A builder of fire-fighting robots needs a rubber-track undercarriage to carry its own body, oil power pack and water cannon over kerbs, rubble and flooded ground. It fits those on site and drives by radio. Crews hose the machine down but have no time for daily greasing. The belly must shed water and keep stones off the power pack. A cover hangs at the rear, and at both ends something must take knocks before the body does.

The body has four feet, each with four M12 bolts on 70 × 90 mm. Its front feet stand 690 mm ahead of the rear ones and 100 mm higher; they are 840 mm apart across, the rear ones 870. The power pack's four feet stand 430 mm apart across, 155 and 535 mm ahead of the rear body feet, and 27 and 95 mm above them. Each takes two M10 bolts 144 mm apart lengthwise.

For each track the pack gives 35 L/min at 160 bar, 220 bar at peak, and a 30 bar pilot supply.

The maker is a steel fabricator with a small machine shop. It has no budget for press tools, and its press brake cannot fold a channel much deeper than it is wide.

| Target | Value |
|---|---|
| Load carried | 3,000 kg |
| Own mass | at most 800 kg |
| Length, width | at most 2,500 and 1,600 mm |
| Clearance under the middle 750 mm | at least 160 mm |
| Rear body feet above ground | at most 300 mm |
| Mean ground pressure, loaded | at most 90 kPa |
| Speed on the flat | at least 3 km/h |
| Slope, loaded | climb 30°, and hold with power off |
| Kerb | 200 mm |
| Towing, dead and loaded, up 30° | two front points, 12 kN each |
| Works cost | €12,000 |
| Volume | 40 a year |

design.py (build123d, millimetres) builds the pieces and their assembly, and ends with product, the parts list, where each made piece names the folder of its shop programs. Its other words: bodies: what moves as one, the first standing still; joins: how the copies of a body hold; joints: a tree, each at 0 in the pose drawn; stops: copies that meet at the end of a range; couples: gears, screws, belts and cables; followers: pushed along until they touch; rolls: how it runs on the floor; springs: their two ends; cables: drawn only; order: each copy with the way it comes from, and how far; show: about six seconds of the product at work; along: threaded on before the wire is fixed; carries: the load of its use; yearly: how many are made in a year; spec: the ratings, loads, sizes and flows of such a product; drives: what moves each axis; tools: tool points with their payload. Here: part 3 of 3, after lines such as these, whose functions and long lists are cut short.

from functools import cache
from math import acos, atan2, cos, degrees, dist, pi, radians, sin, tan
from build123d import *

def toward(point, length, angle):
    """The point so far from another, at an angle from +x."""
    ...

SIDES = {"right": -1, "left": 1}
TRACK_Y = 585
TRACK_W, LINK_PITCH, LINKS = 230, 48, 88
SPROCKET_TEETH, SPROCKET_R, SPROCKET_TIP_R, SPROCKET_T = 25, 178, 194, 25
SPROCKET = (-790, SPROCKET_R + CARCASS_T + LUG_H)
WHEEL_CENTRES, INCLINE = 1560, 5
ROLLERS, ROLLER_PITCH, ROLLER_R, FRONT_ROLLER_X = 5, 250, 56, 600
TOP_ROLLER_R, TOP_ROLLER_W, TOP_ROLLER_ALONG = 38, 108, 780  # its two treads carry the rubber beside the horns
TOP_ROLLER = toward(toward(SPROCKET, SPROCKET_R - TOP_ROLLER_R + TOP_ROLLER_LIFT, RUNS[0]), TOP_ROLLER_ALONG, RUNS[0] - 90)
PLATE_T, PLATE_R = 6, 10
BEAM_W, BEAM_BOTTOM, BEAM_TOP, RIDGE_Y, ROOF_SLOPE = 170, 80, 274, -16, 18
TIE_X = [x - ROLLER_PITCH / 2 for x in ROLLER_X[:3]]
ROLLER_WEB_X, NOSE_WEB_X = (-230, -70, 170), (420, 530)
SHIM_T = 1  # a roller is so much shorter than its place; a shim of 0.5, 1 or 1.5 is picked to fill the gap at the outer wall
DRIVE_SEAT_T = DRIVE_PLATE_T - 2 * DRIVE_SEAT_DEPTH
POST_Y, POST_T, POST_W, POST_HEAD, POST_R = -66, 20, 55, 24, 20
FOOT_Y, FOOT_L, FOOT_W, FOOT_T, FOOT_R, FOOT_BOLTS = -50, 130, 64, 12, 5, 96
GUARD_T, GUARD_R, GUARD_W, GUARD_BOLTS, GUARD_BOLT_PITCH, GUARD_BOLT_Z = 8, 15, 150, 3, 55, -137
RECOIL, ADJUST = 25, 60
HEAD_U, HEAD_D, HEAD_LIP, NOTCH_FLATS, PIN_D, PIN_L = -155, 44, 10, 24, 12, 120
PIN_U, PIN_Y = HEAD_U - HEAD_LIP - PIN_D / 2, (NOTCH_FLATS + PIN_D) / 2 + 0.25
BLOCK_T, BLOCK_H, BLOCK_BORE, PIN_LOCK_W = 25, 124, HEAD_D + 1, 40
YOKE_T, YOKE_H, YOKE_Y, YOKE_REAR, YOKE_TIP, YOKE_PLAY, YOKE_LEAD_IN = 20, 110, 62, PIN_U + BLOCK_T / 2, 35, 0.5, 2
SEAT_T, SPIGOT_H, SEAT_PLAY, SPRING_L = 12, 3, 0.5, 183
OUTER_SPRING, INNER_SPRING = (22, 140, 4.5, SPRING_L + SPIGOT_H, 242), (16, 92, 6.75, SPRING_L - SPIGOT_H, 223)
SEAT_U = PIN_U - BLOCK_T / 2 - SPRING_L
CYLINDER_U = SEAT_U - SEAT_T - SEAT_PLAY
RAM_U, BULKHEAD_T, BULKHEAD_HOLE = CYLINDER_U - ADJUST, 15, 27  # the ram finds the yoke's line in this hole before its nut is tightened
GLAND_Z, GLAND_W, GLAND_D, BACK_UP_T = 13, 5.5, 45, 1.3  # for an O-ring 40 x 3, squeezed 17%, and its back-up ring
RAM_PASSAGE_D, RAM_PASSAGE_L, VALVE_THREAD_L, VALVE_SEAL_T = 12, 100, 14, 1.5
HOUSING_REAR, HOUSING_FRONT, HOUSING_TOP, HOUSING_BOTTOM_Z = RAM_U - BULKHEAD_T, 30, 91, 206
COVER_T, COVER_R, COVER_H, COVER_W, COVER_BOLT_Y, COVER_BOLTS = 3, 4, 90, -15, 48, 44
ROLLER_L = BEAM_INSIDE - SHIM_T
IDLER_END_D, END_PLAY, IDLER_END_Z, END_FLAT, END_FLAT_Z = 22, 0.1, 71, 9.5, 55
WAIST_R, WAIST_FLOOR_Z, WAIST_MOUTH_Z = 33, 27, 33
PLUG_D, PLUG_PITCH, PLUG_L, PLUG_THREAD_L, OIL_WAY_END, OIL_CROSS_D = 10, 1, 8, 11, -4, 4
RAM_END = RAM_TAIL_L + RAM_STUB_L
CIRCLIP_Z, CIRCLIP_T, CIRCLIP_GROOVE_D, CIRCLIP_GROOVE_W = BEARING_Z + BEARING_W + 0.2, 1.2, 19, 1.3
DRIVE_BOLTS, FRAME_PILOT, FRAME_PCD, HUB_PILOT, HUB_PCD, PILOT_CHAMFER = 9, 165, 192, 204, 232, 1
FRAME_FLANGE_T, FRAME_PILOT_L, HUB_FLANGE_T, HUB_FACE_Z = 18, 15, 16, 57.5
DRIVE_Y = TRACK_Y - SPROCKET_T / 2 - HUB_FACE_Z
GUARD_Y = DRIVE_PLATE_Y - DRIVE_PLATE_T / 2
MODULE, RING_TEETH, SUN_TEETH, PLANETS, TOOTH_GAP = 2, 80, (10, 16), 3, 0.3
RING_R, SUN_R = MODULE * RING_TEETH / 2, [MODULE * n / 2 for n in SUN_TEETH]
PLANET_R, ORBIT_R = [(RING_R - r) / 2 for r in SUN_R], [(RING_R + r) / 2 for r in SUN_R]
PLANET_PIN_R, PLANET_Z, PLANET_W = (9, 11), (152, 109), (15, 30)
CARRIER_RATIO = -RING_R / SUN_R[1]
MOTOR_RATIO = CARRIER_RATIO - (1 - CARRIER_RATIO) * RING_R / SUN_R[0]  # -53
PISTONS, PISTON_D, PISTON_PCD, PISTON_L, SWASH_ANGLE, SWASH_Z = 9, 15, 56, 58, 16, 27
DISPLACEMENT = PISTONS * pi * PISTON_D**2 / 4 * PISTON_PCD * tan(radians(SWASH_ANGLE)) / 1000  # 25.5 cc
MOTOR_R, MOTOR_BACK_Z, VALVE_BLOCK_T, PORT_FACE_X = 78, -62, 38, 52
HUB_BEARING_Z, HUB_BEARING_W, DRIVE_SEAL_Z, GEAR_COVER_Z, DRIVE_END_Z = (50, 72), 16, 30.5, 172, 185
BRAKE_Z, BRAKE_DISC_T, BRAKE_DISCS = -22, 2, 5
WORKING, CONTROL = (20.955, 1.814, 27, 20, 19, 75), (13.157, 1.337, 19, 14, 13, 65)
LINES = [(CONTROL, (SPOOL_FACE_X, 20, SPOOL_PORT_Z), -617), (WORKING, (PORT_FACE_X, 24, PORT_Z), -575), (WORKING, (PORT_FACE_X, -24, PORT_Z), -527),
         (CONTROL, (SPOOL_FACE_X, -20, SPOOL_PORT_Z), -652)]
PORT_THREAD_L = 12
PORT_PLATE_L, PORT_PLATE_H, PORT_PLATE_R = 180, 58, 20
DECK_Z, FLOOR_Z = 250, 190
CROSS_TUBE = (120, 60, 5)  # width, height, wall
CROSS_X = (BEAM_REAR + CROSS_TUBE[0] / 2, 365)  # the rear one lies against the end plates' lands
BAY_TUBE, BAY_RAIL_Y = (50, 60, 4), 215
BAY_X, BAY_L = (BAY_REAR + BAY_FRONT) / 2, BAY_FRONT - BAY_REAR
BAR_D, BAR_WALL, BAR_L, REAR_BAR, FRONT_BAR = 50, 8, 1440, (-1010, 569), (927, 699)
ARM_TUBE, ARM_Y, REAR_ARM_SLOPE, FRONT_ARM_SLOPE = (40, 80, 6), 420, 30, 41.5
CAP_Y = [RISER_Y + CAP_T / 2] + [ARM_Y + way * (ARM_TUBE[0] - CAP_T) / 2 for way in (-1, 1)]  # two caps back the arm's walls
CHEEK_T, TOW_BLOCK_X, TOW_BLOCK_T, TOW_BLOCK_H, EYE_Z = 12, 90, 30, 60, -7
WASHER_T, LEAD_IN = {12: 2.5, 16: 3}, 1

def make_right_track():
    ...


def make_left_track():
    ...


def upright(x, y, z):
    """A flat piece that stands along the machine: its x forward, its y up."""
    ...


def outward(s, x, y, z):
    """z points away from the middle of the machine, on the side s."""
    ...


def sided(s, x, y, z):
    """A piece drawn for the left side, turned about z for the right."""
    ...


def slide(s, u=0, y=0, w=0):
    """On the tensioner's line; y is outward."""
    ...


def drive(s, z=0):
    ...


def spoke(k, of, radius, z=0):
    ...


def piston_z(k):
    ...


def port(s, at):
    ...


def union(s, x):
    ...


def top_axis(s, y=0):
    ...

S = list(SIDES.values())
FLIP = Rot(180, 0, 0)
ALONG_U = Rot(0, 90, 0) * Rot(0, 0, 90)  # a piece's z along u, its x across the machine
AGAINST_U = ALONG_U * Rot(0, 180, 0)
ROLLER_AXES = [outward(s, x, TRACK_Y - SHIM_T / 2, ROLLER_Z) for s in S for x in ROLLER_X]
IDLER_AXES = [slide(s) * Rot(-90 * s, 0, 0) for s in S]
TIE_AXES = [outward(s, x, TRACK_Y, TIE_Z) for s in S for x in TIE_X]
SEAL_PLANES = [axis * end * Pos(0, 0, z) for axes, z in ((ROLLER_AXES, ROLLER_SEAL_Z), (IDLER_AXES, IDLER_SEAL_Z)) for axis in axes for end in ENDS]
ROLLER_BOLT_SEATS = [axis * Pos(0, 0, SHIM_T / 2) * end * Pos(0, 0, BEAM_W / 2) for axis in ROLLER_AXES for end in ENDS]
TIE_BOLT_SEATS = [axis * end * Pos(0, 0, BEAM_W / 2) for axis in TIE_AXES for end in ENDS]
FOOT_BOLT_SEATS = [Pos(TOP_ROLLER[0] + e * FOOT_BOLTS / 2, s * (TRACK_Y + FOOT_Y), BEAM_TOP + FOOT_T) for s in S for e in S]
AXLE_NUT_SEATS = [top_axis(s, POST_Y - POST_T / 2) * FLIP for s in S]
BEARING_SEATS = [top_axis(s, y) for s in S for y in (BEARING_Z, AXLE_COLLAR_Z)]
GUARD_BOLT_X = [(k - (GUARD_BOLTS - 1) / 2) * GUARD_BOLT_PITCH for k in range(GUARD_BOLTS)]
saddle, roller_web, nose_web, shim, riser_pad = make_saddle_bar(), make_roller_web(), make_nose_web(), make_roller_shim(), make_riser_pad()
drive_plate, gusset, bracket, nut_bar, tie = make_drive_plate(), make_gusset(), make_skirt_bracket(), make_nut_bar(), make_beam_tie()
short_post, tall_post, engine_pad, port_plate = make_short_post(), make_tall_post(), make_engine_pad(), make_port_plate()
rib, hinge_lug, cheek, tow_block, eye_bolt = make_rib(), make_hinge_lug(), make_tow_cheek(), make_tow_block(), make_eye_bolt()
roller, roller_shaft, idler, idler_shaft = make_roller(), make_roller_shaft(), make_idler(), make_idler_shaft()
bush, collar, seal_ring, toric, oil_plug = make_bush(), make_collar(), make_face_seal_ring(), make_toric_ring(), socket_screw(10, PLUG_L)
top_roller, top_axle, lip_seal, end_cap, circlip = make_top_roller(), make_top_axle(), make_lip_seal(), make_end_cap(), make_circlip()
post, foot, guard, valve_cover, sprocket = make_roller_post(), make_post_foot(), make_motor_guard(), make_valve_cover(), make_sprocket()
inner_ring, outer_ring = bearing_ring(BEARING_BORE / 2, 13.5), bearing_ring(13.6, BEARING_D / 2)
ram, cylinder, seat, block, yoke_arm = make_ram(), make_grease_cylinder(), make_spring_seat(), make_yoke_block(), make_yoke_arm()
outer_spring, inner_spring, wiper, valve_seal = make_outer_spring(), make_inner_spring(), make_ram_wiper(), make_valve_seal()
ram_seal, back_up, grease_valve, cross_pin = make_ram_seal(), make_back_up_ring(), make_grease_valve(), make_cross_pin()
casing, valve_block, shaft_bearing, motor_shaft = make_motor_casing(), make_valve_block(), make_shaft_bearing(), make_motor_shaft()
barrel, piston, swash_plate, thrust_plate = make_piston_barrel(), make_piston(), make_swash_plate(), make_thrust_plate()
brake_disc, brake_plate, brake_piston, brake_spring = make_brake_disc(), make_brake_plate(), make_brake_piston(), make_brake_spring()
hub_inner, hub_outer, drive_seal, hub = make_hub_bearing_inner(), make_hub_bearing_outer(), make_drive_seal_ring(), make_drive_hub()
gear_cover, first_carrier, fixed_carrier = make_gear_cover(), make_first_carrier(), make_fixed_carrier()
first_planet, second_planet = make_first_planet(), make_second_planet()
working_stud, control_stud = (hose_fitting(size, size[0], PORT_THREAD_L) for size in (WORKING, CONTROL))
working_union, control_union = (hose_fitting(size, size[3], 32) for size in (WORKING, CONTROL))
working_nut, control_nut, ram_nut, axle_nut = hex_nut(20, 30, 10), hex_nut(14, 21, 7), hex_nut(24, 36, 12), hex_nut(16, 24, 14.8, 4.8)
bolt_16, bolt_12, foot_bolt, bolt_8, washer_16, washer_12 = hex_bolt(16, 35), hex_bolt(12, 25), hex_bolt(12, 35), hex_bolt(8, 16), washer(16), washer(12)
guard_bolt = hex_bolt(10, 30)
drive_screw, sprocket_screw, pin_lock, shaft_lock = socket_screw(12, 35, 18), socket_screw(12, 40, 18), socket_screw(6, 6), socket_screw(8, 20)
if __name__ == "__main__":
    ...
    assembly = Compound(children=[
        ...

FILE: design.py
        *[Pos(FRONT_BAR[0] + TOW_BLOCK_X + TOW_BLOCK_T / 2, s * ARM_Y, FRONT_BAR[1] + EYE_Z) * ALONG_U * tow_block for s in S],  # Tow block
        *[Location((FRONT_BAR[0] + TOW_BLOCK_X + TOW_BLOCK_T, s * ARM_Y, FRONT_BAR[1] + EYE_Z), (0, 90, 0)) * eye_bolt for s in S],  # Eye bolt
        *[upright(CROSS_X[0] - CROSS_TUBE[0] / 2, s * BAY_RAIL_Y, FLOOR_Z + PORT_PLATE_H / 2) * port_plate for s in S],  # Port plate
        *[axis * tie for axis in TIE_AXES],  # Beam tie
        *[at * washer_12 for at in TIE_BOLT_SEATS + FOOT_BOLT_SEATS],  # Washer M12
        *[at * Pos(0, 0, WASHER_T[12]) * bolt_12 for at in TIE_BOLT_SEATS],  # Tie bolt
        *[axis * roller for axis in ROLLER_AXES],  # Roller
        *[axis * roller_shaft for axis in ROLLER_AXES],  # Roller shaft
        *[axis * Pos(0, 0, (ROLLER_L + SHIM_T) / 2) * shim for axis in ROLLER_AXES],  # Roller shim
        *[at * washer_16 for at in ROLLER_BOLT_SEATS + AXLE_NUT_SEATS],  # Washer M16
        *[at * Pos(0, 0, WASHER_T[16]) * bolt_16 for at in ROLLER_BOLT_SEATS],  # Roller bolt
        *[axis * idler for axis in IDLER_AXES],  # Idler
        *[axis * Rot(0, 0, -90 * s) * idler_shaft for s, axis in zip(S, IDLER_AXES)],  # Idler shaft
        *[at * bush for at in SEAL_PLANES],  # Bush
        *[at * collar for at in SEAL_PLANES],  # Collar
        *[at * FLIP * seal_ring for at in SEAL_PLANES],  # Turning seal ring
        *[at * FLIP * toric for at in SEAL_PLANES],  # Turning toric ring
        *[at * seal_ring for at in SEAL_PLANES],  # Standing seal ring
        *[at * toric for at in SEAL_PLANES],  # Standing toric ring
        *[axis * Pos(WAIST_R - 1, 0, 0) * Rot(0, 90, 0) * oil_plug for axis in ROLLER_AXES],  # Oil plug
        *[axis * Pos(0, 0, IDLER_END_Z) * oil_plug for axis in IDLER_AXES],  # Oil plug
        *[slide(s, RAM_U) * ALONG_U * ram for s in S],  # Ram
        *[slide(s, CYLINDER_U + GLAND_Z) * ALONG_U * back_up for s in S],  # Back-up ring
        *[slide(s, CYLINDER_U + GLAND_Z + (BACK_UP_T + GLAND_W) / 2) * ALONG_U * ram_seal for s in S],  # Ram seal
        *[slide(s, CYLINDER_U) * ALONG_U * wiper for s in S],  # Ram wiper
        *[slide(s, HOUSING_REAR) * AGAINST_U * ram_nut for s in S],  # Ram nut
        *[slide(s, RAM_U - RAM_END) * AGAINST_U * valve_seal for s in S],  # Valve seal
        *[slide(s, RAM_U - RAM_END - VALVE_SEAL_T) * AGAINST_U * grease_valve for s in S],  # Grease valve
        *[slide(s, CYLINDER_U) * ALONG_U * cylinder for s in S],  # Grease cylinder
        *[slide(s, SEAT_U - SEAT_T) * ALONG_U * seat for s in S],  # Spring seat
        *[slide(s, SEAT_U) * ALONG_U * outer_spring for s in S],  # Outer spring
        *[slide(s, SEAT_U + SPIGOT_H) * ALONG_U * inner_spring for s in S],  # Inner spring
        *[slide(s, PIN_U) * ALONG_U * block for s in S],  # Yoke block
        *[slide(s, PIN_U, e * PIN_Y, -PIN_L / 2) * cross_pin for s in S for e in S],  # Cross pin
        *[slide(s, PIN_U + PIN_D / 2 + 6, e * PIN_Y, PIN_LOCK_W) * ALONG_U * pin_lock for s in S for e in S],  # Pin set screw
        *[slide(s, 0, e * YOKE_Y) * Rot(90, 0, 0) * yoke_arm for s in S for e in S],  # Yoke arm
        *[slide(s, 0, e * YOKE_Y, END_FLAT + 20) * shaft_lock for s in S for e in S],  # Shaft set screw
        *[slide(s, HOUSING_REAR, 0, COVER_W) * Rot(90 - 90 * s, 0, 0) * valve_cover for s in S],  # Valve cover
        *[slide(s, HOUSING_REAR - COVER_T, COVER_BOLT_Y, COVER_W + e * COVER_BOLTS / 2) * AGAINST_U * bolt_8 for s in S for e in S],  # Cover bolt
        *[Pos(TOP_ROLLER[0], s * (TRACK_Y + FOOT_Y), BEAM_TOP) * foot for s in S],  # Post foot
        *[upright(TOP_ROLLER[0], s * (TRACK_Y + POST_Y), TOP_ROLLER[1]) * post for s in S],  # Roller post
        *[at * Pos(0, 0, WASHER_T[12]) * foot_bolt for at in FOOT_BOLT_SEATS],  # Foot bolt
        *[top_axis(s) * top_roller for s in S],  # Top roller
        *[top_axis(s) * top_axle for s in S],  # Top axle
        *[at * inner_ring for at in BEARING_SEATS],  # Bearing inner ring
        *[at * outer_ring for at in BEARING_SEATS],  # Bearing outer ring
        *[top_axis(s, -TOP_ROLLER_W / 2) * FLIP * lip_seal for s in S],  # Lip seal
        *[top_axis(s, CIRCLIP_Z) * circlip for s in S],  # Circlip
        *[top_axis(s, TOP_ROLLER_W / 2) * end_cap for s in S],  # End cap
        *[at * Pos(0, 0, WASHER_T[16]) * axle_nut for at in AXLE_NUT_SEATS],  # Axle nut
        *[drive(s) * casing for s in S],  # Motor casing
        *[drive(s) * valve_block for s in S],  # Valve block
        *[drive(s) * swash_plate for s in S],  # Swash plate
        *[drive(s, z) * shaft_bearing for s in S for z in (MOTOR_BACK_Z - 12, 46)],  # Motor shaft bearing
        *[drive(s) * motor_shaft for s in S],  # Motor shaft
        *[drive(s) * barrel for s in S],  # Piston barrel
        *[drive(s) * spoke(k, PISTONS, PISTON_PCD / 2, piston_z(k)) * piston for s in S for k in range(PISTONS)],  # Piston
        *[drive(s, BRAKE_Z - 2 * k * BRAKE_DISC_T) * brake_disc for s in S for k in range(BRAKE_DISCS)],  # Brake disc
        *[drive(s, BRAKE_Z - (2 * k + 1) * BRAKE_DISC_T) * brake_plate for s in S for k in range(BRAKE_DISCS)],  # Brake plate
        *[drive(s) * brake_piston for s in S],  # Brake piston
        *[drive(s) * brake_spring for s in S],  # Brake spring
        *[drive(s, z) * hub_inner for s in S for z in HUB_BEARING_Z],  # Hub bearing inner ring
        *[drive(s, z) * hub_outer for s in S for z in HUB_BEARING_Z],  # Hub bearing outer ring
        *[drive(s, DRIVE_SEAL_Z) * FLIP * drive_seal for s in S],  # Casing seal ring
        *[drive(s, DRIVE_SEAL_Z) * drive_seal for s in S],  # Hub seal ring
        *[drive(s) * hub for s in S],  # Drive hub
        *[drive(s) * gear_cover for s in S],  # Gear cover
        *[drive(s) * thrust_plate for s in S],  # Thrust plate
        *[drive(s) * first_carrier for s in S],  # First carrier
        *[drive(s) * fixed_carrier for s in S],  # Fixed carrier
        *[drive(s) * spoke(k, PLANETS, ORBIT_R[0], PLANET_Z[0]) * first_planet for s in S for k in range(PLANETS)],  # First planet
        *[drive(s) * spoke(k, PLANETS, ORBIT_R[1], PLANET_Z[1]) * second_planet for s in S for k in range(PLANETS)],  # Second planet
        *[drive(s) * spoke(k, DRIVE_BOLTS, FRAME_PCD / 2, -DRIVE_SEAT_T) * FLIP * drive_screw for s in S for k in range(DRIVE_BOLTS)],  # Drive screw
        *[upright(SPROCKET[0], s * TRACK_Y, SPROCKET[1]) * sprocket for s in S],  # Sprocket
        *[drive(s) * spoke(k, DRIVE_BOLTS, HUB_PCD / 2, HUB_FACE_Z + SPROCKET_T) * sprocket_screw for s in S for k in range(DRIVE_BOLTS)],  # Sprocket screw
        *[sided(s, SPROCKET[0], GUARD_Y, SPROCKET[1]) * guard for s in S],  # Motor guard
        *[outward(s, SPROCKET[0] + x, GUARD_Y - GUARD_T, SPROCKET[1] + GUARD_BOLT_Z) * FLIP * guard_bolt for s in S for x in GUARD_BOLT_X],  # Guard bolt
        *[port(s, at) * working_stud for s in S for size, at, _ in LINES if size is WORKING],  # Working port fitting
        *[port(s, at) * control_stud for s in S for size, at, _ in LINES if size is CONTROL],  # Control port fitting
        *[union(s, x) * working_union for s in S for size, _, x in LINES if size is WORKING],  # Working union
        *[union(s, x) * control_union for s in S for size, _, x in LINES if size is CONTROL],  # Control union
        *[union(s, x) * Pos(0, 0, -PLATE_T) * FLIP * working_nut for s in S for size, _, x in LINES if size is WORKING],  # Working union nut
        *[union(s, x) * Pos(0, 0, -PLATE_T) * FLIP * control_nut for s in S for size, _, x in LINES if size is CONTROL],  # Control union nut
        Pos(0, -TRACK_Y, 0) * make_right_track(),  # Right track-1
        Pos(0, TRACK_Y, 0) * make_left_track(),  # Left track-1
    ])


# ================================================================ The product
def named(piece, index, each=1):
    """The copies of a piece that belong to the side or wheel with that index."""
    return [f"{piece}-{index * each + k + 1}" for k in range(each)]


def one(piece, index):
    return named(piece, index)[0]


def point(place):
    return [round(v, 3) for v in place.position]


def put(copies, way, travel):
    return {"put": [copies] if isinstance(copies, str) else copies, "from": list(way), "travel": travel}


def put_by(copies, *moves):
    """Along several moves, each a way and a length, from its place outward."""
    return {"put": [copies] if isinstance(copies, str) else copies, "path": [[v * length for v in way] for way, length in moves]}


def first(copies):
    return {"put": [copies] if isinstance(copies, str) else copies}


def made(names, material, finish):
    return {name: {"folder": name.lower().replace(" ", "_"), "material": material, "finish": finish} for name in names}


def thread(male, diameter, pitch, start, end):
    return {"male": male, "d": diameter, "pitch": pitch, "from": list(start), "to": list(end)}


def bolt_circle(diameter, start, end):
    return [thread(False, 12, 1.75, (*xy, start), (*xy, end)) for xy in (toward((0, 0), diameter / 2, k * 360 / DRIVE_BOLTS) for k in range(DRIVE_BOLTS))]


PAINT, S355 = "black paint", "structural steel S355"
UP, DOWN, AHEAD, BACK, ACROSS = (0, 0, 1), (0, 0, -1), (1, 0, 0), (-1, 0, 0), (0, 1, 0)
U = (cos(radians(INCLINE)), 0, sin(radians(INCLINE)))
MINUS_U, W = tuple(-v for v in U), (-U[2], 0, U[0])
DRIVE_UNIT = (f"track drive: {DISPLACEMENT:.0f} cc two-speed hydraulic motor (axial pistons), 220 bar, "
              f"with planetary gearbox {-MOTOR_RATIO:.0f}:1 and spring brake that holds 2670 N m at the sprocket")
# Parts of the drive: grams, copies in one drive
DRIVE_CASTINGS = {"Motor casing": (13800, 1), "Valve block": (3900, 1), "Drive hub": (14700, 1), "Gear cover": (2200, 1)}

DRIVE_INSIDES = {"Swash plate": (890, 1), "Motor shaft bearing": (70, 2), "Brake plate": (40, BRAKE_DISCS), "Brake piston": (400, 1), "Brake spring": (80, 1),
                 "Hub bearing inner ring": (250, 2), "Hub bearing outer ring": (300, 2), "Casing seal ring": (400, 1), "Hub seal ring": (400, 1),
                 "Fixed carrier": (1280, 1), "Thrust plate": (70, 1), "Motor shaft": (740, 1), "Piston barrel": (2090, 1), "Brake disc": (30, BRAKE_DISCS),
                 "Piston": (60, PISTONS), "First carrier": (1080, 1), "First planet": (460, PLANETS), "Second planet": (690, PLANETS)}
DRIVE_PARTS = {**DRIVE_CASTINGS, **DRIVE_INSIDES}
# Bolts are class 10.9 and cap screws 12.9, in black zinc flake, and go in with thread locker: M8 at 25 N m, M10 at 60, M12 at 115 (cap screws 135),
# M16 at 200; the top axle's nut at 100 and the ram's at 150. The seats of drives, sprockets and rollers are masked from paint
FASTENERS = {"Roller bolt": "ISO4017 M16x35", "Tie bolt": "ISO4017 M12x25", "Foot bolt": "ISO4017 M12x35", "Cover bolt": "ISO4017 M8x16",
             "Guard bolt": "ISO4017 M10x30", "Washer M16": "ISO7089 M16", "Washer M12": "ISO7089 M12", "Drive screw": "ISO4762 M12x35",
             "Sprocket screw": "ISO4762 M12x40", "Pin set screw": "ISO4026 M6x6", "Shaft set screw": "ISO4026 M8x20", "Cross pin": "ISO2338 12x120",
             "Ram nut": "ISO4035 M24x1.5", "Axle nut": "ISO7040 M16", "Working union nut": "ISO4035 M20x1.5", "Control union nut": "ISO4035 M14x1.5"}
TRACK = {"material": "rubber NR", "finish": "#47484a rubber", "grams": 78000}
SEAL_RUBBER = {"material": "rubber NBR", "finish": "black rubber"}
FACE_SEAL = {"seal ring": {"material": "cast iron", "finish": "steel", "grams": 35},
             "toric ring": {**SEAL_RUBBER, "grams": 3}}

pieces = {
    **made(["Right beam", "Left beam", "Right housing half", "Left housing half", "Guide rail", "Bulkhead", "Beam web", "End plate", "Drive plate",
            "Roller web", "Nose web", "Saddle bar", "Hose guard", "Riser pad", "Arm heel",
            "Gusset", "Knee", "Skirt bracket", "Nut bar", "Cross member", "Bay rail", "Floor", "Riser", "Riser cap", "Payload pad", "Short post", "Tall post",
            "Engine pad", "Rear arm", "Front arm", "Rear leg", "Ledge", "Rear pan", "Front pan", "Pan side", "Bar", "Rib", "Hinge lug", "End tab", "Tow cheek",
            "Tow block", "Port plate", "Post foot", "Roller post", "Motor guard", "Valve cover", "Spring seat", "Yoke block", "Yoke arm"], S355, PAINT),
    **made(["Sprocket", "Roller", "Collar", "Top roller", "Beam tie", "Grease cylinder"], "steel C45", PAINT),
    **made(["Roller shaft"], "steel C45", "steel"),
    **made(["Idler shaft"], "alloy steel 42CrMo4", "steel"),
    **made(["Top axle"], "steel C45", "zinc steel"),
    **made(["Roller shim"], "galvanised steel DX51D", "zinc steel"),
    **made(["Ram"], "steel C45", "chrome"),
    **made(["Idler"], "alloy steel 42CrMo4", PAINT),
    **made(["Bush"], "phosphor bronze", "bronze"),
    **made(["Outer spring", "Inner spring"], "spring steel", PAINT),
    **{name: {"bought": DRIVE_UNIT, "material": "ductile iron", "finish": PAINT, "grams": grams} for name, (grams, _) in DRIVE_CASTINGS.items()},
    **{name: {"bought": DRIVE_UNIT, "material": "alloy steel 42CrMo4", "finish": "steel", "grams": grams} for name, (grams, _) in DRIVE_INSIDES.items()},
    "Right track": {"bought": "endless rubber track 230 x 48 x 88 with steel cords and cores, right", **TRACK},
    "Left track": {"bought": "endless rubber track 230 x 48 x 88 with steel cords and cores, left", **TRACK},
    **{f"{half} {name}": {"bought": f"floating face seal 44 x 58, {half.lower()} half", **words} for half in ("Turning", "Standing")
       for name, words in FACE_SEAL.items()},
    "Bearing inner ring": {"bought": "BEARING 6004"}, "Bearing outer ring": {"bought": "BEARING 6004"},
    "Lip seal": {"bought": "radial shaft seal DIN 3760 AS 26 x 42 x 7", **SEAL_RUBBER, "grams": 12},
    "End cap": {"bought": "bore end cap 42 x 7, rubber on steel", **SEAL_RUBBER, "grams": 12},
    "Circlip": {"bought": "circlip DIN 471 20 x 1.2", "material": "spring steel", "finish": "blackened steel", "grams": 1.3},
    "Eye bolt": {"bought": "eye bolt DIN 580 M20", "material": "steel C45", "finish": "zinc steel", "grams": 450,
                 "threads": [thread(True, 20, 2.5, (0, 0, 0), (0, 0, -30))]},
    "Oil plug": {"bought": "taper plug DIN 906 M10x1", "material": "steel C45", "finish": "zinc steel", "grams": 4,
                 "threads": [thread(True, 10, 1, (0, 0, 0), (0, 0, -PLUG_L))]},
    "Grease valve": {"bought": "track adjuster grease valve M10x1 with bleed groove", "material": "steel C45", "finish": "zinc steel", "grams": 40,
                     "threads": [thread(True, 10, 1, (0, 0, 0), (0, 0, 2 - VALVE_THREAD_L))]},
    "Valve seal": {"bought": "copper sealing ring DIN 7603 A 10 x 16 x 1.5", "material": "copper", "finish": "copper", "grams": 1.5},
    "Ram seal": {"bought": "ORING 40x3", "material": "rubber NBR"},
    "Back-up ring": {"bought": "back-up ring 40 x 45 x 1.3, 90 Shore A", **SEAL_RUBBER, "grams": 0.5},
    "Ram wiper": {"bought": "press-in rod wiper 40 x 47 x 3.5/5", **SEAL_RUBBER, "grams": 5},
    **{f"{kind} port fitting": {"bought": f"hose end with {port_size} stud, 250 bar", "material": "steel C45", "finish": "zinc steel", "grams": grams,
                                "threads": [thread(True, size[0], size[1], (0, 0, 0), (0, 0, -PORT_THREAD_L))]}
       for kind, size, port_size, grams in (("Working", WORKING, "G1/2", 170), ("Control", CONTROL, "G1/4", 80))},
    **{f"{kind} union": {"bought": f"hose end with bulkhead union M{size[3]}x1.5, 250 bar", "material": "steel C45", "finish": "zinc steel", "grams": grams,
                         "threads": [thread(True, size[3], 1.5, (0, 0, 0), (0, 0, -32))]}
       for kind, size, grams in (("Working", WORKING, 210), ("Control", CONTROL, 100))},
    **{name: {"bought": size, "finish": "blackened steel"} for name, size in FASTENERS.items()},
}
pieces["Motor casing"]["threads"] = bolt_circle(FRAME_PCD, 0, FRAME_FLANGE_T)
pieces["Drive hub"]["threads"] = bolt_circle(HUB_PCD, HUB_FACE_Z, HUB_FACE_Z - HUB_FLANGE_T)
pieces["Valve block"]["threads"] = [thread(False, size[0], size[1], at, (at[0] - PORT_THREAD_L - 4, *at[1:])) for size, at, _ in LINES]

bodies, joins, joints, stops, couples, followers, springs, cables, drives, order = {"frame": ["Right beam-1"]}, [], [], [], [], [], [], [], [], []


def weld(copy, *others):
    """MAG fillet and butt welds."""
    joins.extend([copy, other, "weld"] for other in others)


def hinge(name, on, place, copies, axis=ACROSS):
    bodies[name] = copies
    joints.append({"name": name, "type": "hinge", "on": on, "moves": name, "at": point(place), "axis": list(axis)})


def oil_filled_wheel(index, wheel, shaft, out):
    """Joins a roller or an idler; gives what turns, what stands, and the steps that build it."""
    # Collars are pressed on with sealant; each toric ring snaps in behind the lip of its housing
    bushes, collars = named("Bush", index, 2), named("Collar", index, 2)
    turning, standing = ([list(pair) for pair in zip(named(f"{half} seal ring", index, 2), named(f"{half} toric ring", index, 2))]
                         for half in ("Turning", "Standing"))
    ways, plug = (out, tuple(-v for v in out)), one("Oil plug", index)
    steps = [first(wheel)]
    for bush_copy, half, way in zip(bushes, turning, ways):
        joins.extend([[bush_copy, wheel, "press"], [half[1], wheel, "snap"]])
        steps += [put(bush_copy, way, 50), put(half, way, 30)]
    steps.append(put(shaft, out, 170))
    for collar_copy, half, way, back in zip(collars, standing, ways, ways[::-1]):
        joins.extend([[collar_copy, shaft, "press"], [half[1], collar_copy, "snap"]])
        steps += [{"group": f"sealed {collar_copy}", "steps": [first(collar_copy), put(half, back, 20)]}, put(f"@sealed {collar_copy}", way, 60)]
    return [wheel, *bushes, *sum(turning, [])], [shaft, *collars, *sum(standing, [])], plug, steps


def hose_way(s, start, end):
    """A quarter circle from ahead to inboard and a straight run, which ease from the port's height to the union's."""
    radius, rise = end[0] - start[0], end[2] - start[2]
    length = abs(end[1] - start[1]) + radius * (pi / 2 - 1)
    way = []
    for turn in (0, pi / 6, pi / 3, pi / 2):
        phase = pi * radius * turn / length
        way.append(["frame", [start[0] + radius * sin(turn), start[1] - s * radius * (1 - cos(turn)), start[2] + rise * (1 - cos(phase)) / 2],
                    [cos(turn), -s * sin(turn), rise * pi * sin(phase) / (2 * length)]])
    return way + [["frame", end, [0, -s, 0]]]


def bolt_both_ends(bolt, washer_size, index, s):
    """The steps that bolt a tie or a roller to both walls of the beam on the side s."""
    ends = zip(named(bolt, index, 2), named(washer_size, index, 2), ((0, s, 0), (0, -s, 0)))
    return [step for bolt_copy, washer_copy, way in ends for step in (put(washer_copy, way, 10), put(bolt_copy, way, 40))]


# Side frames. The ties go in first, while the folded walls can still spring, and hold the beam's width during welding
for i, (side, s) in enumerate(SIDES.items()):
    beam, plate, end = f"{side.title()} beam-1", one("Drive plate", i), one("End plate", i)
    inner, outer = [one(f"{hand.title()} housing half", i) for hand in SIDES][::s]
    webs, nose_webs, saddles = named("Roller web", i, len(ROLLER_WEB_X)), named("Nose web", i, len(NOSE_WEB_X)), named("Saddle bar", i, 2)
    ties = [step for k in range(i * len(TIE_X), (i + 1) * len(TIE_X))
            for step in (put(one("Beam tie", k), DOWN, 130), *bolt_both_ends("Tie bolt", "Washer M12", k, s))]
    for web_copy in webs + nose_webs:
        weld(web_copy, beam, *saddles, *([inner, outer] if web_copy in nose_webs else []))
    # Each rail is welded over its whole length; the seam in its sliding corner lies in a ground bevel and is dressed flush
    weld(inner, outer, beam, one("Bulkhead", i), one("Riser", i), *named("Guide rail", 2 * i, 2))
    weld(outer, beam, one("Bulkhead", i), *named("Guide rail", 2 * i + 1, 2))
    weld(beam, one("Bulkhead", i), *saddles, end, one("Skirt bracket", i), one("Nut bar", i), *named("Beam web", i, 2))
    weld(plate, end, one("Gusset", i), one("Knee", i))
    weld(end, one("Gusset", i), one("Knee", i))
    order += [{"group": f"{side} outer half", "steps": [first(outer), put(named("Guide rail", 2 * i + 1, 2), U, 320)]},
              {"group": f"{side} housing", "steps": [first(inner), put(named("Guide rail", 2 * i, 2), U, 320), put(one("Bulkhead", i), MINUS_U, 30),
                                                     put(f"@{side} outer half", (0, s, 0), 100)]},
              {"group": f"{side} side frame", "steps": [first(beam), put(one("Nut bar", i), DOWN, 200), *ties, put(named("Beam web", i, 2) + webs, DOWN, 200),
                                                        put(f"@{side} housing", UP, 80), put(nose_webs, DOWN, 180),
                                                        put(saddles, DOWN, 100), put(end, BACK, 20), put(plate, BACK, 20),
                                                        put(one("Knee", i), DOWN, 40), put(one("Gusset", i), UP, 20), put(one("Skirt bracket", i), UP, 20)]},
              {"group": f"{side} riser", "steps": [first(one("Riser", i)), *(put(cap, DOWN, 110) for cap in named("Riser cap", i, len(CAP_Y))[::-1]),
                                                   put(one("Riser pad", i), UP, 20)]}]

# Centre frame
order += [first("@right side frame"), put(named("Cross member", 0, 2), ACROSS, 50), put(named("Bay rail", 0, 2), UP, 80), put("@left side frame", ACROSS, 50),
          put("Floor-1", DOWN, 200),
          put(named("Payload pad", 0, 2), UP, 60), put([f"@{side} riser" for side in SIDES], UP, 120),
          put(named("Short post", 0, 2) + named("Tall post", 0, 2), UP, 30), put(named("Engine pad", 0, 4), UP, 30),
          put(named("Arm heel", 0, 2), UP, 60), put(named("Rear arm", 0, 2), UP, 50), put(named("Rear leg", 0, 2), DOWN, 30), put("Rear pan-1", BACK, 600),
          put(named("Ledge", 0, 2), AHEAD, 60), put(named("Port plate", 0, 2), UP, 80), put(named("Hose guard", 0, 2), DOWN, 120),
          {"group": "rear bar", "steps": [first("Bar-1"), put(named("Rib", 0, 3) + named("Hinge lug", 0, 4), ACROSS, BAR_L), put("End tab-1", ACROSS, 20)]},
          put("@rear bar", (-cos(radians(REAR_ARM_SLOPE)), 0, sin(radians(REAR_ARM_SLOPE))), 150),
          put(named("Front arm", 0, 2), AHEAD, 50),
          {"group": "front bar", "steps": [first("Bar-2"), put(named("Tow cheek", 0, 4), ACROSS, BAR_L), put(named("Tow block", 0, 2), AHEAD, 30)]},
          put("@front bar", (cos(radians(FRONT_ARM_SLOPE)), 0, sin(radians(FRONT_ARM_SLOPE))), 100), put("Front pan-1", DOWN, 100),
          put(named("Pan side", 0, 2), DOWN, 100)]
weld("Bar-1", "End tab-1", *named("Rear arm", 0, 2), *named("Rib", 0, 3), *named("Hinge lug", 0, 4))
weld("Bar-2", "Front pan-1", *named("Front arm", 0, 2), *named("Tow cheek", 0, 4))
weld("Rear pan-1", "Cross member-1", *named("Rear leg", 0, 2), *named("Rib", 0, 3), *named("Hinge lug", 0, 4), *named("Ledge", 0, 2),
     *named("Port plate", 0, 2))
weld("Front pan-1", "Cross member-2", *named("Pan side", 0, 2))
weld("Floor-1", *named("Cross member", 0, 2), *named("Bay rail", 0, 2))  # the seams on the cross members end 80 from the beams
for i, side in enumerate(SIDES):
    weld(f"{side.title()} beam-1", *named("Cross member", 0, 2), one("Payload pad", i))
    # The rear cross member's seam runs on round the end plate's land; the corner in which the tube seats is left free of beads
    weld(one("End plate", i), "Cross member-1")
    weld(one("Bay rail", i), *named("Cross member", 0, 2), one("Short post", i), one("Tall post", i))
    weld(one("Short post", i), one("Engine pad", i))
    weld(one("Tall post", i), one("Engine pad", i + 2))
    weld("Cross member-1", one("Payload pad", i), one("Rear arm", i), one("Arm heel", i), one("Port plate", i))
    weld(one("Hose guard", i), one("Drive plate", i), "Cross member-1")
    caps = named("Riser cap", i, len(CAP_Y))
    weld("Cross member-2", one("Riser", i), caps[0], one("Front arm", i))
    weld(one("Riser", i), *caps, one("Riser pad", i), one("Front arm", i))
    weld(one("Rear arm", i), one("Arm heel", i), one("Rear leg", i), one("Ledge", i))
    for cheek_copy in named("Tow cheek", i, 2):
        weld(cheek_copy, one("Front arm", i), one("Tow block", i))

for i, (side, s) in enumerate(SIDES.items()):
    out, inboard = (0, s, 0), (0, -s, 0)
    sprocket_joint, track = f"{side} sprocket", f"{side.title()} track-1"

    def follows_track(joint, wheel):
        couples.append({"follows": joint, "drive": sprocket_joint, "between": [wheel, one("Sprocket", i)], "belt": track})

    # Bottom rollers: each is pushed up into its saddles, shimmed and bolted
    for k in range(i * ROLLERS, (i + 1) * ROLLERS):
        name = f"{side} roller {k % ROLLERS + 1}"
        turning, _, plug, steps = oil_filled_wheel(k, one("Roller", k), one("Roller shaft", k), out)
        hinge(name, "frame", ROLLER_AXES[k], turning + [plug])
        follows_track(name, one("Roller", k))
        order += [{"group": name, "steps": steps + [put(plug, AHEAD, 40)]}, put(f"@{name}", DOWN, 100), put(one("Roller shim", k), DOWN, 70),
                  *bolt_both_ends("Roller bolt", "Washer M16", k, s)]

    # Track drive
    part = {name: named(name, i, each) for name, (_, each) in DRIVE_PARTS.items()}
    rotor, carrier_joint = f"{side} motor", f"{side} carrier"
    with_hub = [copy for name in ("Drive hub", "Gear cover", "Thrust plate", "Hub bearing outer ring", "Hub seal ring") for copy in part[name]]
    hinge(sprocket_joint, "frame", drive(s, TRACK_Y - DRIVE_Y), [*with_hub, one("Sprocket", i), *named("Sprocket screw", i, DRIVE_BOLTS)])
    hinge(rotor, "frame", drive(s), part["Motor shaft"] + part["Piston barrel"] + part["Brake disc"])
    hinge(carrier_joint, "frame", drive(s, PLANET_Z[1]), part["First carrier"])
    joins.append([*part["Gear cover"], *part["Drive hub"], "press"])  # it comes fixed and sealed in the hub
    for stage, (piece, on, ring_turns) in enumerate((("First planet", carrier_joint, 1 - CARRIER_RATIO), ("Second planet", "frame", 1))):
        for k, copy in enumerate(part[piece]):
            name = f"{side} {piece.lower()} {k + 1}"
            hinge(name, on, drive(s) * spoke(k, PLANETS, ORBIT_R[stage], PLANET_Z[stage]), [copy])
            couples.append({"follows": name, "drive": sprocket_joint, "ratio": ring_turns * RING_R / PLANET_R[stage], "between": [copy] + part["Drive hub"],
                            "unit": True})
    # Each sun meshes with its planets
    couples += [{"follows": carrier_joint, "drive": f"{side} second planet 1", "ratio": -PLANET_R[1] / SUN_R[1],
                 "between": [*part["First carrier"], part["Second planet"][0]], "unit": True},
                {"follows": rotor, "drive": f"{side} first planet 1", "ratio": MOTOR_RATIO * PLANET_R[0] / RING_R / (1 - CARRIER_RATIO),
                 "between": [*part["Motor shaft"], part["First planet"][0]], "unit": True}]
    for k, copy in enumerate(part["Piston"]):
        name, stroke = f"{side} piston {k + 1}", PISTON_PCD * tan(radians(SWASH_ANGLE))
        bodies[name] = [copy]
        joints.append({"name": name, "type": "slide", "on": rotor, "moves": name, "at": point(drive(s) * spoke(k, PISTONS, PISTON_PCD / 2)), "axis": list(out),
                       "range": [piston_z(0) - piston_z(k) - stroke, piston_z(0) - piston_z(k)], "holds_by": "load"})
        followers.append({"joint": name, "between": [copy] + part["Swash plate"], "toward": 1})
    # 160 bar rated and 220 bar peak at 85% efficiency. These torques are the slow range's (26 rpm), the speed is the fast range's (48 rpm)
    torque_per_bar = DISPLACEMENT * -MOTOR_RATIO * 0.85 / (20 * pi)
    drives.append({"joint": sprocket_joint, "by": part["Motor casing"] + part["Piston barrel"], "rated": round(160 * torque_per_bar, -2),
                   "peak": round(220 * torque_per_bar, -2), "speed": 288, "brake": True})
    upper = [copy for k, copy in enumerate(named("Drive screw", i, DRIVE_BOLTS)) if s * sin(radians(k * 360 / DRIVE_BOLTS)) <= 0]
    lower = [copy for copy in named("Drive screw", i, DRIVE_BOLTS) if copy not in upper]
    order += [put([copy for copies in part.values() for copy in copies], out, 170), put_by(upper, (inboard, 38), (UP, 400)),
              put_by(lower, (inboard, 38), (DOWN, 200)), put(one("Sprocket", i), out, 140), put(named("Sprocket screw", i, DRIVE_BOLTS), out, 45)]

    # Tensioner and idler
    adjuster, recoil, idler_joint = f"{side} adjuster", f"{side} recoil", f"{side} idler"
    cylinder_copy, block_copy, ram_copy = one("Grease cylinder", i), one("Yoke block", i), one("Ram", i)
    pins, arms, shaft_copy = named("Cross pin", i, 2), named("Yoke arm", i, 2), one("Idler shaft", i)
    turning, standing, plug, steps = oil_filled_wheel(2 * ROLLERS + i, one("Idler", i), shaft_copy, out)
    gland = [one(name, i) for name in ("Ram seal", "Back-up ring", "Ram wiper")]
    bodies[adjuster] = [cylinder_copy, one("Spring seat", i), *gland]
    joins.append([gland[-1], cylinder_copy, "press"])
    bodies[recoil] = [block_copy, *pins, *arms, *standing, plug, *named("Pin set screw", i, 2), *named("Shaft set screw", i, 2)]
    weld(block_copy, *arms)  # fillets inside the fork; the outer seams are ground flush, and the rails are greased
    # Grease holds the adjuster. A new track stops it at 0, and a stretched one lets it go 15 mm further
    joints += [{"name": adjuster, "type": "slide", "on": "frame", "moves": adjuster, "at": point(slide(s, CYLINDER_U)), "axis": list(U), "range": [-ADJUST, 0],
                "holds_by": "load"},
               {"name": recoil, "type": "slide", "on": adjuster, "moves": recoil, "at": point(slide(s, PIN_U)), "axis": list(U), "range": [-RECOIL, 0]}]
    hinge(idler_joint, recoil, IDLER_AXES[i], turning)
    follows_track(idler_joint, one("Idler", i))
    stops += [{"joint": adjuster, "at": -ADJUST, "between": [cylinder_copy, one("Bulkhead", i)]},
              {"joint": adjuster, "at": 0, "between": [one("Idler", i), track]},
              *({"joint": recoil, "at": at, "between": [pins[0], cylinder_copy]} for at in (0, -RECOIL))]
    for name, seat_u, sizes in (("Outer spring", SEAT_U, OUTER_SPRING), ("Inner spring", SEAT_U + SPIGOT_H, INNER_SPRING)):
        springs.append({"copy": one(name, i), "from": [adjuster, point(slide(s, seat_u))], "to": [recoil, point(slide(s, seat_u + sizes[3]))]})
    # The springs are squeezed in a press while the cross pins go in, and the pack is renewed as a whole
    order += [{"group": idler_joint, "steps": steps + [put(plug, out, 15)]},
              {"group": f"{side} yoke", "steps": [first(block_copy), put(arms, U, 20)]},
              {"group": f"{side} tensioner", "steps": [first(cylinder_copy), *(put(seal, MINUS_U, 25) for seal in gland),
                                                       put(one("Spring seat", i), U, 240), put(one("Inner spring", i), U, 230),
                                                       put(one("Outer spring", i), U, 230), put(f"@{side} yoke", U, 40), put(pins, W, 130),
                                                       put(named("Pin set screw", i, 2), U, 15), put(f"@{idler_joint}", U, 180),
                                                       put(named("Shaft set screw", i, 2), W, 50), put(ram_copy, MINUS_U, 130)]},
              put(f"@{side} tensioner", U, 520), put(one("Ram nut", i), MINUS_U, 35), put(one("Valve seal", i), MINUS_U, 10),
              put(one("Grease valve", i), MINUS_U, 15), put(one("Valve cover", i), MINUS_U, 20), put_by(named("Cover bolt", i, 2), (MINUS_U, 25), (W, 400))]

    # Top roller
    top, wheel, inner, outer = f"{side} top roller", one("Top roller", i), named("Bearing inner ring", i, 2), named("Bearing outer ring", i, 2)
    axle, seal, cap = one("Top axle", i), one("Lip seal", i), one("End cap", i)
    hinge(top, "frame", top_axis(s), [wheel, *outer, seal, cap])
    follows_track(top, wheel)
    weld(one("Roller post", i), one("Post foot", i))
    joins += [[copy, wheel, "press"] for copy in (*outer, seal, cap)] + [[one("Circlip", i), axle, "snap"]]
    order += [{"group": f"{side} post", "steps": [first(one("Post foot", i)), put(one("Roller post", i), UP, 20)]},
              put(f"@{side} post", UP, 30), put(named("Washer M12", 2 * len(TIE_X) + i, 2), UP, 10), put(named("Foot bolt", i, 2), UP, 40),
              {"group": top, "steps": [first(wheel), put([inner[0], outer[0]], out, 30), put([inner[1], outer[1]], inboard, 30), put(seal, inboard, 15),
                                       put(axle, inboard, 120), {"put": named("Circlip", i), "in_place": "opened"}, put(cap, out, 15)]},
              put(f"@{top}", out, 70), put(one("Washer M16", 4 * ROLLERS + i), inboard, 35), put(one("Axle nut", i), inboard, 35)]

    # Hoses, guard and track
    order += [put_by(fitting, (AHEAD, 15), (inboard, 110), (UP, 500)) for kind in ("Working", "Control") for fitting in named(f"{kind} port fitting", i, 2)[::-1]]
    for kind in ("Working", "Control"):
        order += [put(named(f"{kind} union", i, 2), out, 40), put(named(f"{kind} union nut", i, 2), inboard, 30)]
    order += [put(one("Motor guard", i), DOWN, 60), put(named("Guard bolt", i, GUARD_BOLTS), inboard, 35)]
    order.append({"put": [track], "in_place": "wound"})  # the endless track is levered on from the side with the idler drawn back
    # Supply: the buyer's pump, 220 bar and 35 L/min a side, reaches each motor by hoses A and B (DN10, 330 bar) from the unions on the port plate.
    # A DN6 hose drains the case, and another brings 30 bar to the two-speed spool. Pressure in A or B lifts the brake, so a stop that unloads the pump closes it.
    # There are no electrics on the undercarriage. The hoses are compact ones, which bend to 65 and 45; each is under 300 long and held by its ends
    for size, at, x in LINES:
        cables.append({"d": size[4], "finish": "black rubber",
                       "through": hose_way(s, *(point(place * Pos(0, 0, size[5])) for place in (port(s, at), union(s, x))))})
order.append(put(named("Eye bolt", 0, 2), AHEAD, 35))


def tracks_run(*angles):
    """The right and the left sprocket turn so far."""
    return {f"{side} sprocket": angle for side, angle in zip(SIDES, angles)}


PAYLOAD_KG, PAYLOAD_CENTRE_Z = 3000, 700
product = {
    "name": "Rubber-track undercarriage for a fire-fighting robot",
    "yearly": 40,
    "pieces": pieces, "bodies": bodies, "joins": joins, "joints": joints, "stops": stops, "couples": couples, "followers": followers,
    "springs": springs, "cables": cables, "drives": drives, "order": order,
    "rolls": {"along": list(AHEAD), "wheels": []},
    "tools": [{"on": "Payload pad-1", "at": [BAY_X, 0, PAYLOAD_CENTRE_Z], "payload_kg": PAYLOAD_KG}],
    "carries": [{"on": named("Payload pad", 0, 2) + named("Riser pad", 0, 2) + named("Engine pad", 0, 4), "newtons": PAYLOAD_KG * 9.81}],
    "show": [{"move": {"roll": SPROCKET_TEETH * LINK_PITCH, **tracks_run(360, 360)}, "seconds": 2},
             {"move": {"right recoil": -RECOIL, "left recoil": -RECOIL}, "seconds": 0.5}, {"move": {"right recoil": 0, "left recoil": 0}, "seconds": 0.5},
             {"move": {"roll": 0, **tracks_run(0, 0)}, "seconds": 2}, {"move": tracks_run(180, -180), "seconds": 1}],
    "spec": {"grams": 770000,
             # The working load of DIN 580 M20, and the grease's pressure at full recoil. A dead machine is towed by a bridle on both eyes, with the first sun
             # drawn out of each drive so that the tracks roll: loaded, up 30 degrees, that takes 22 kN
             "loads": [{"on": copy, "newtons": 12000, "way": list(AHEAD)} for copy in named("Eye bolt", 0, 2)]
                      + [{"in": copy, "bar": 330} for copy in named("Grease cylinder", 0, 2)]},
}
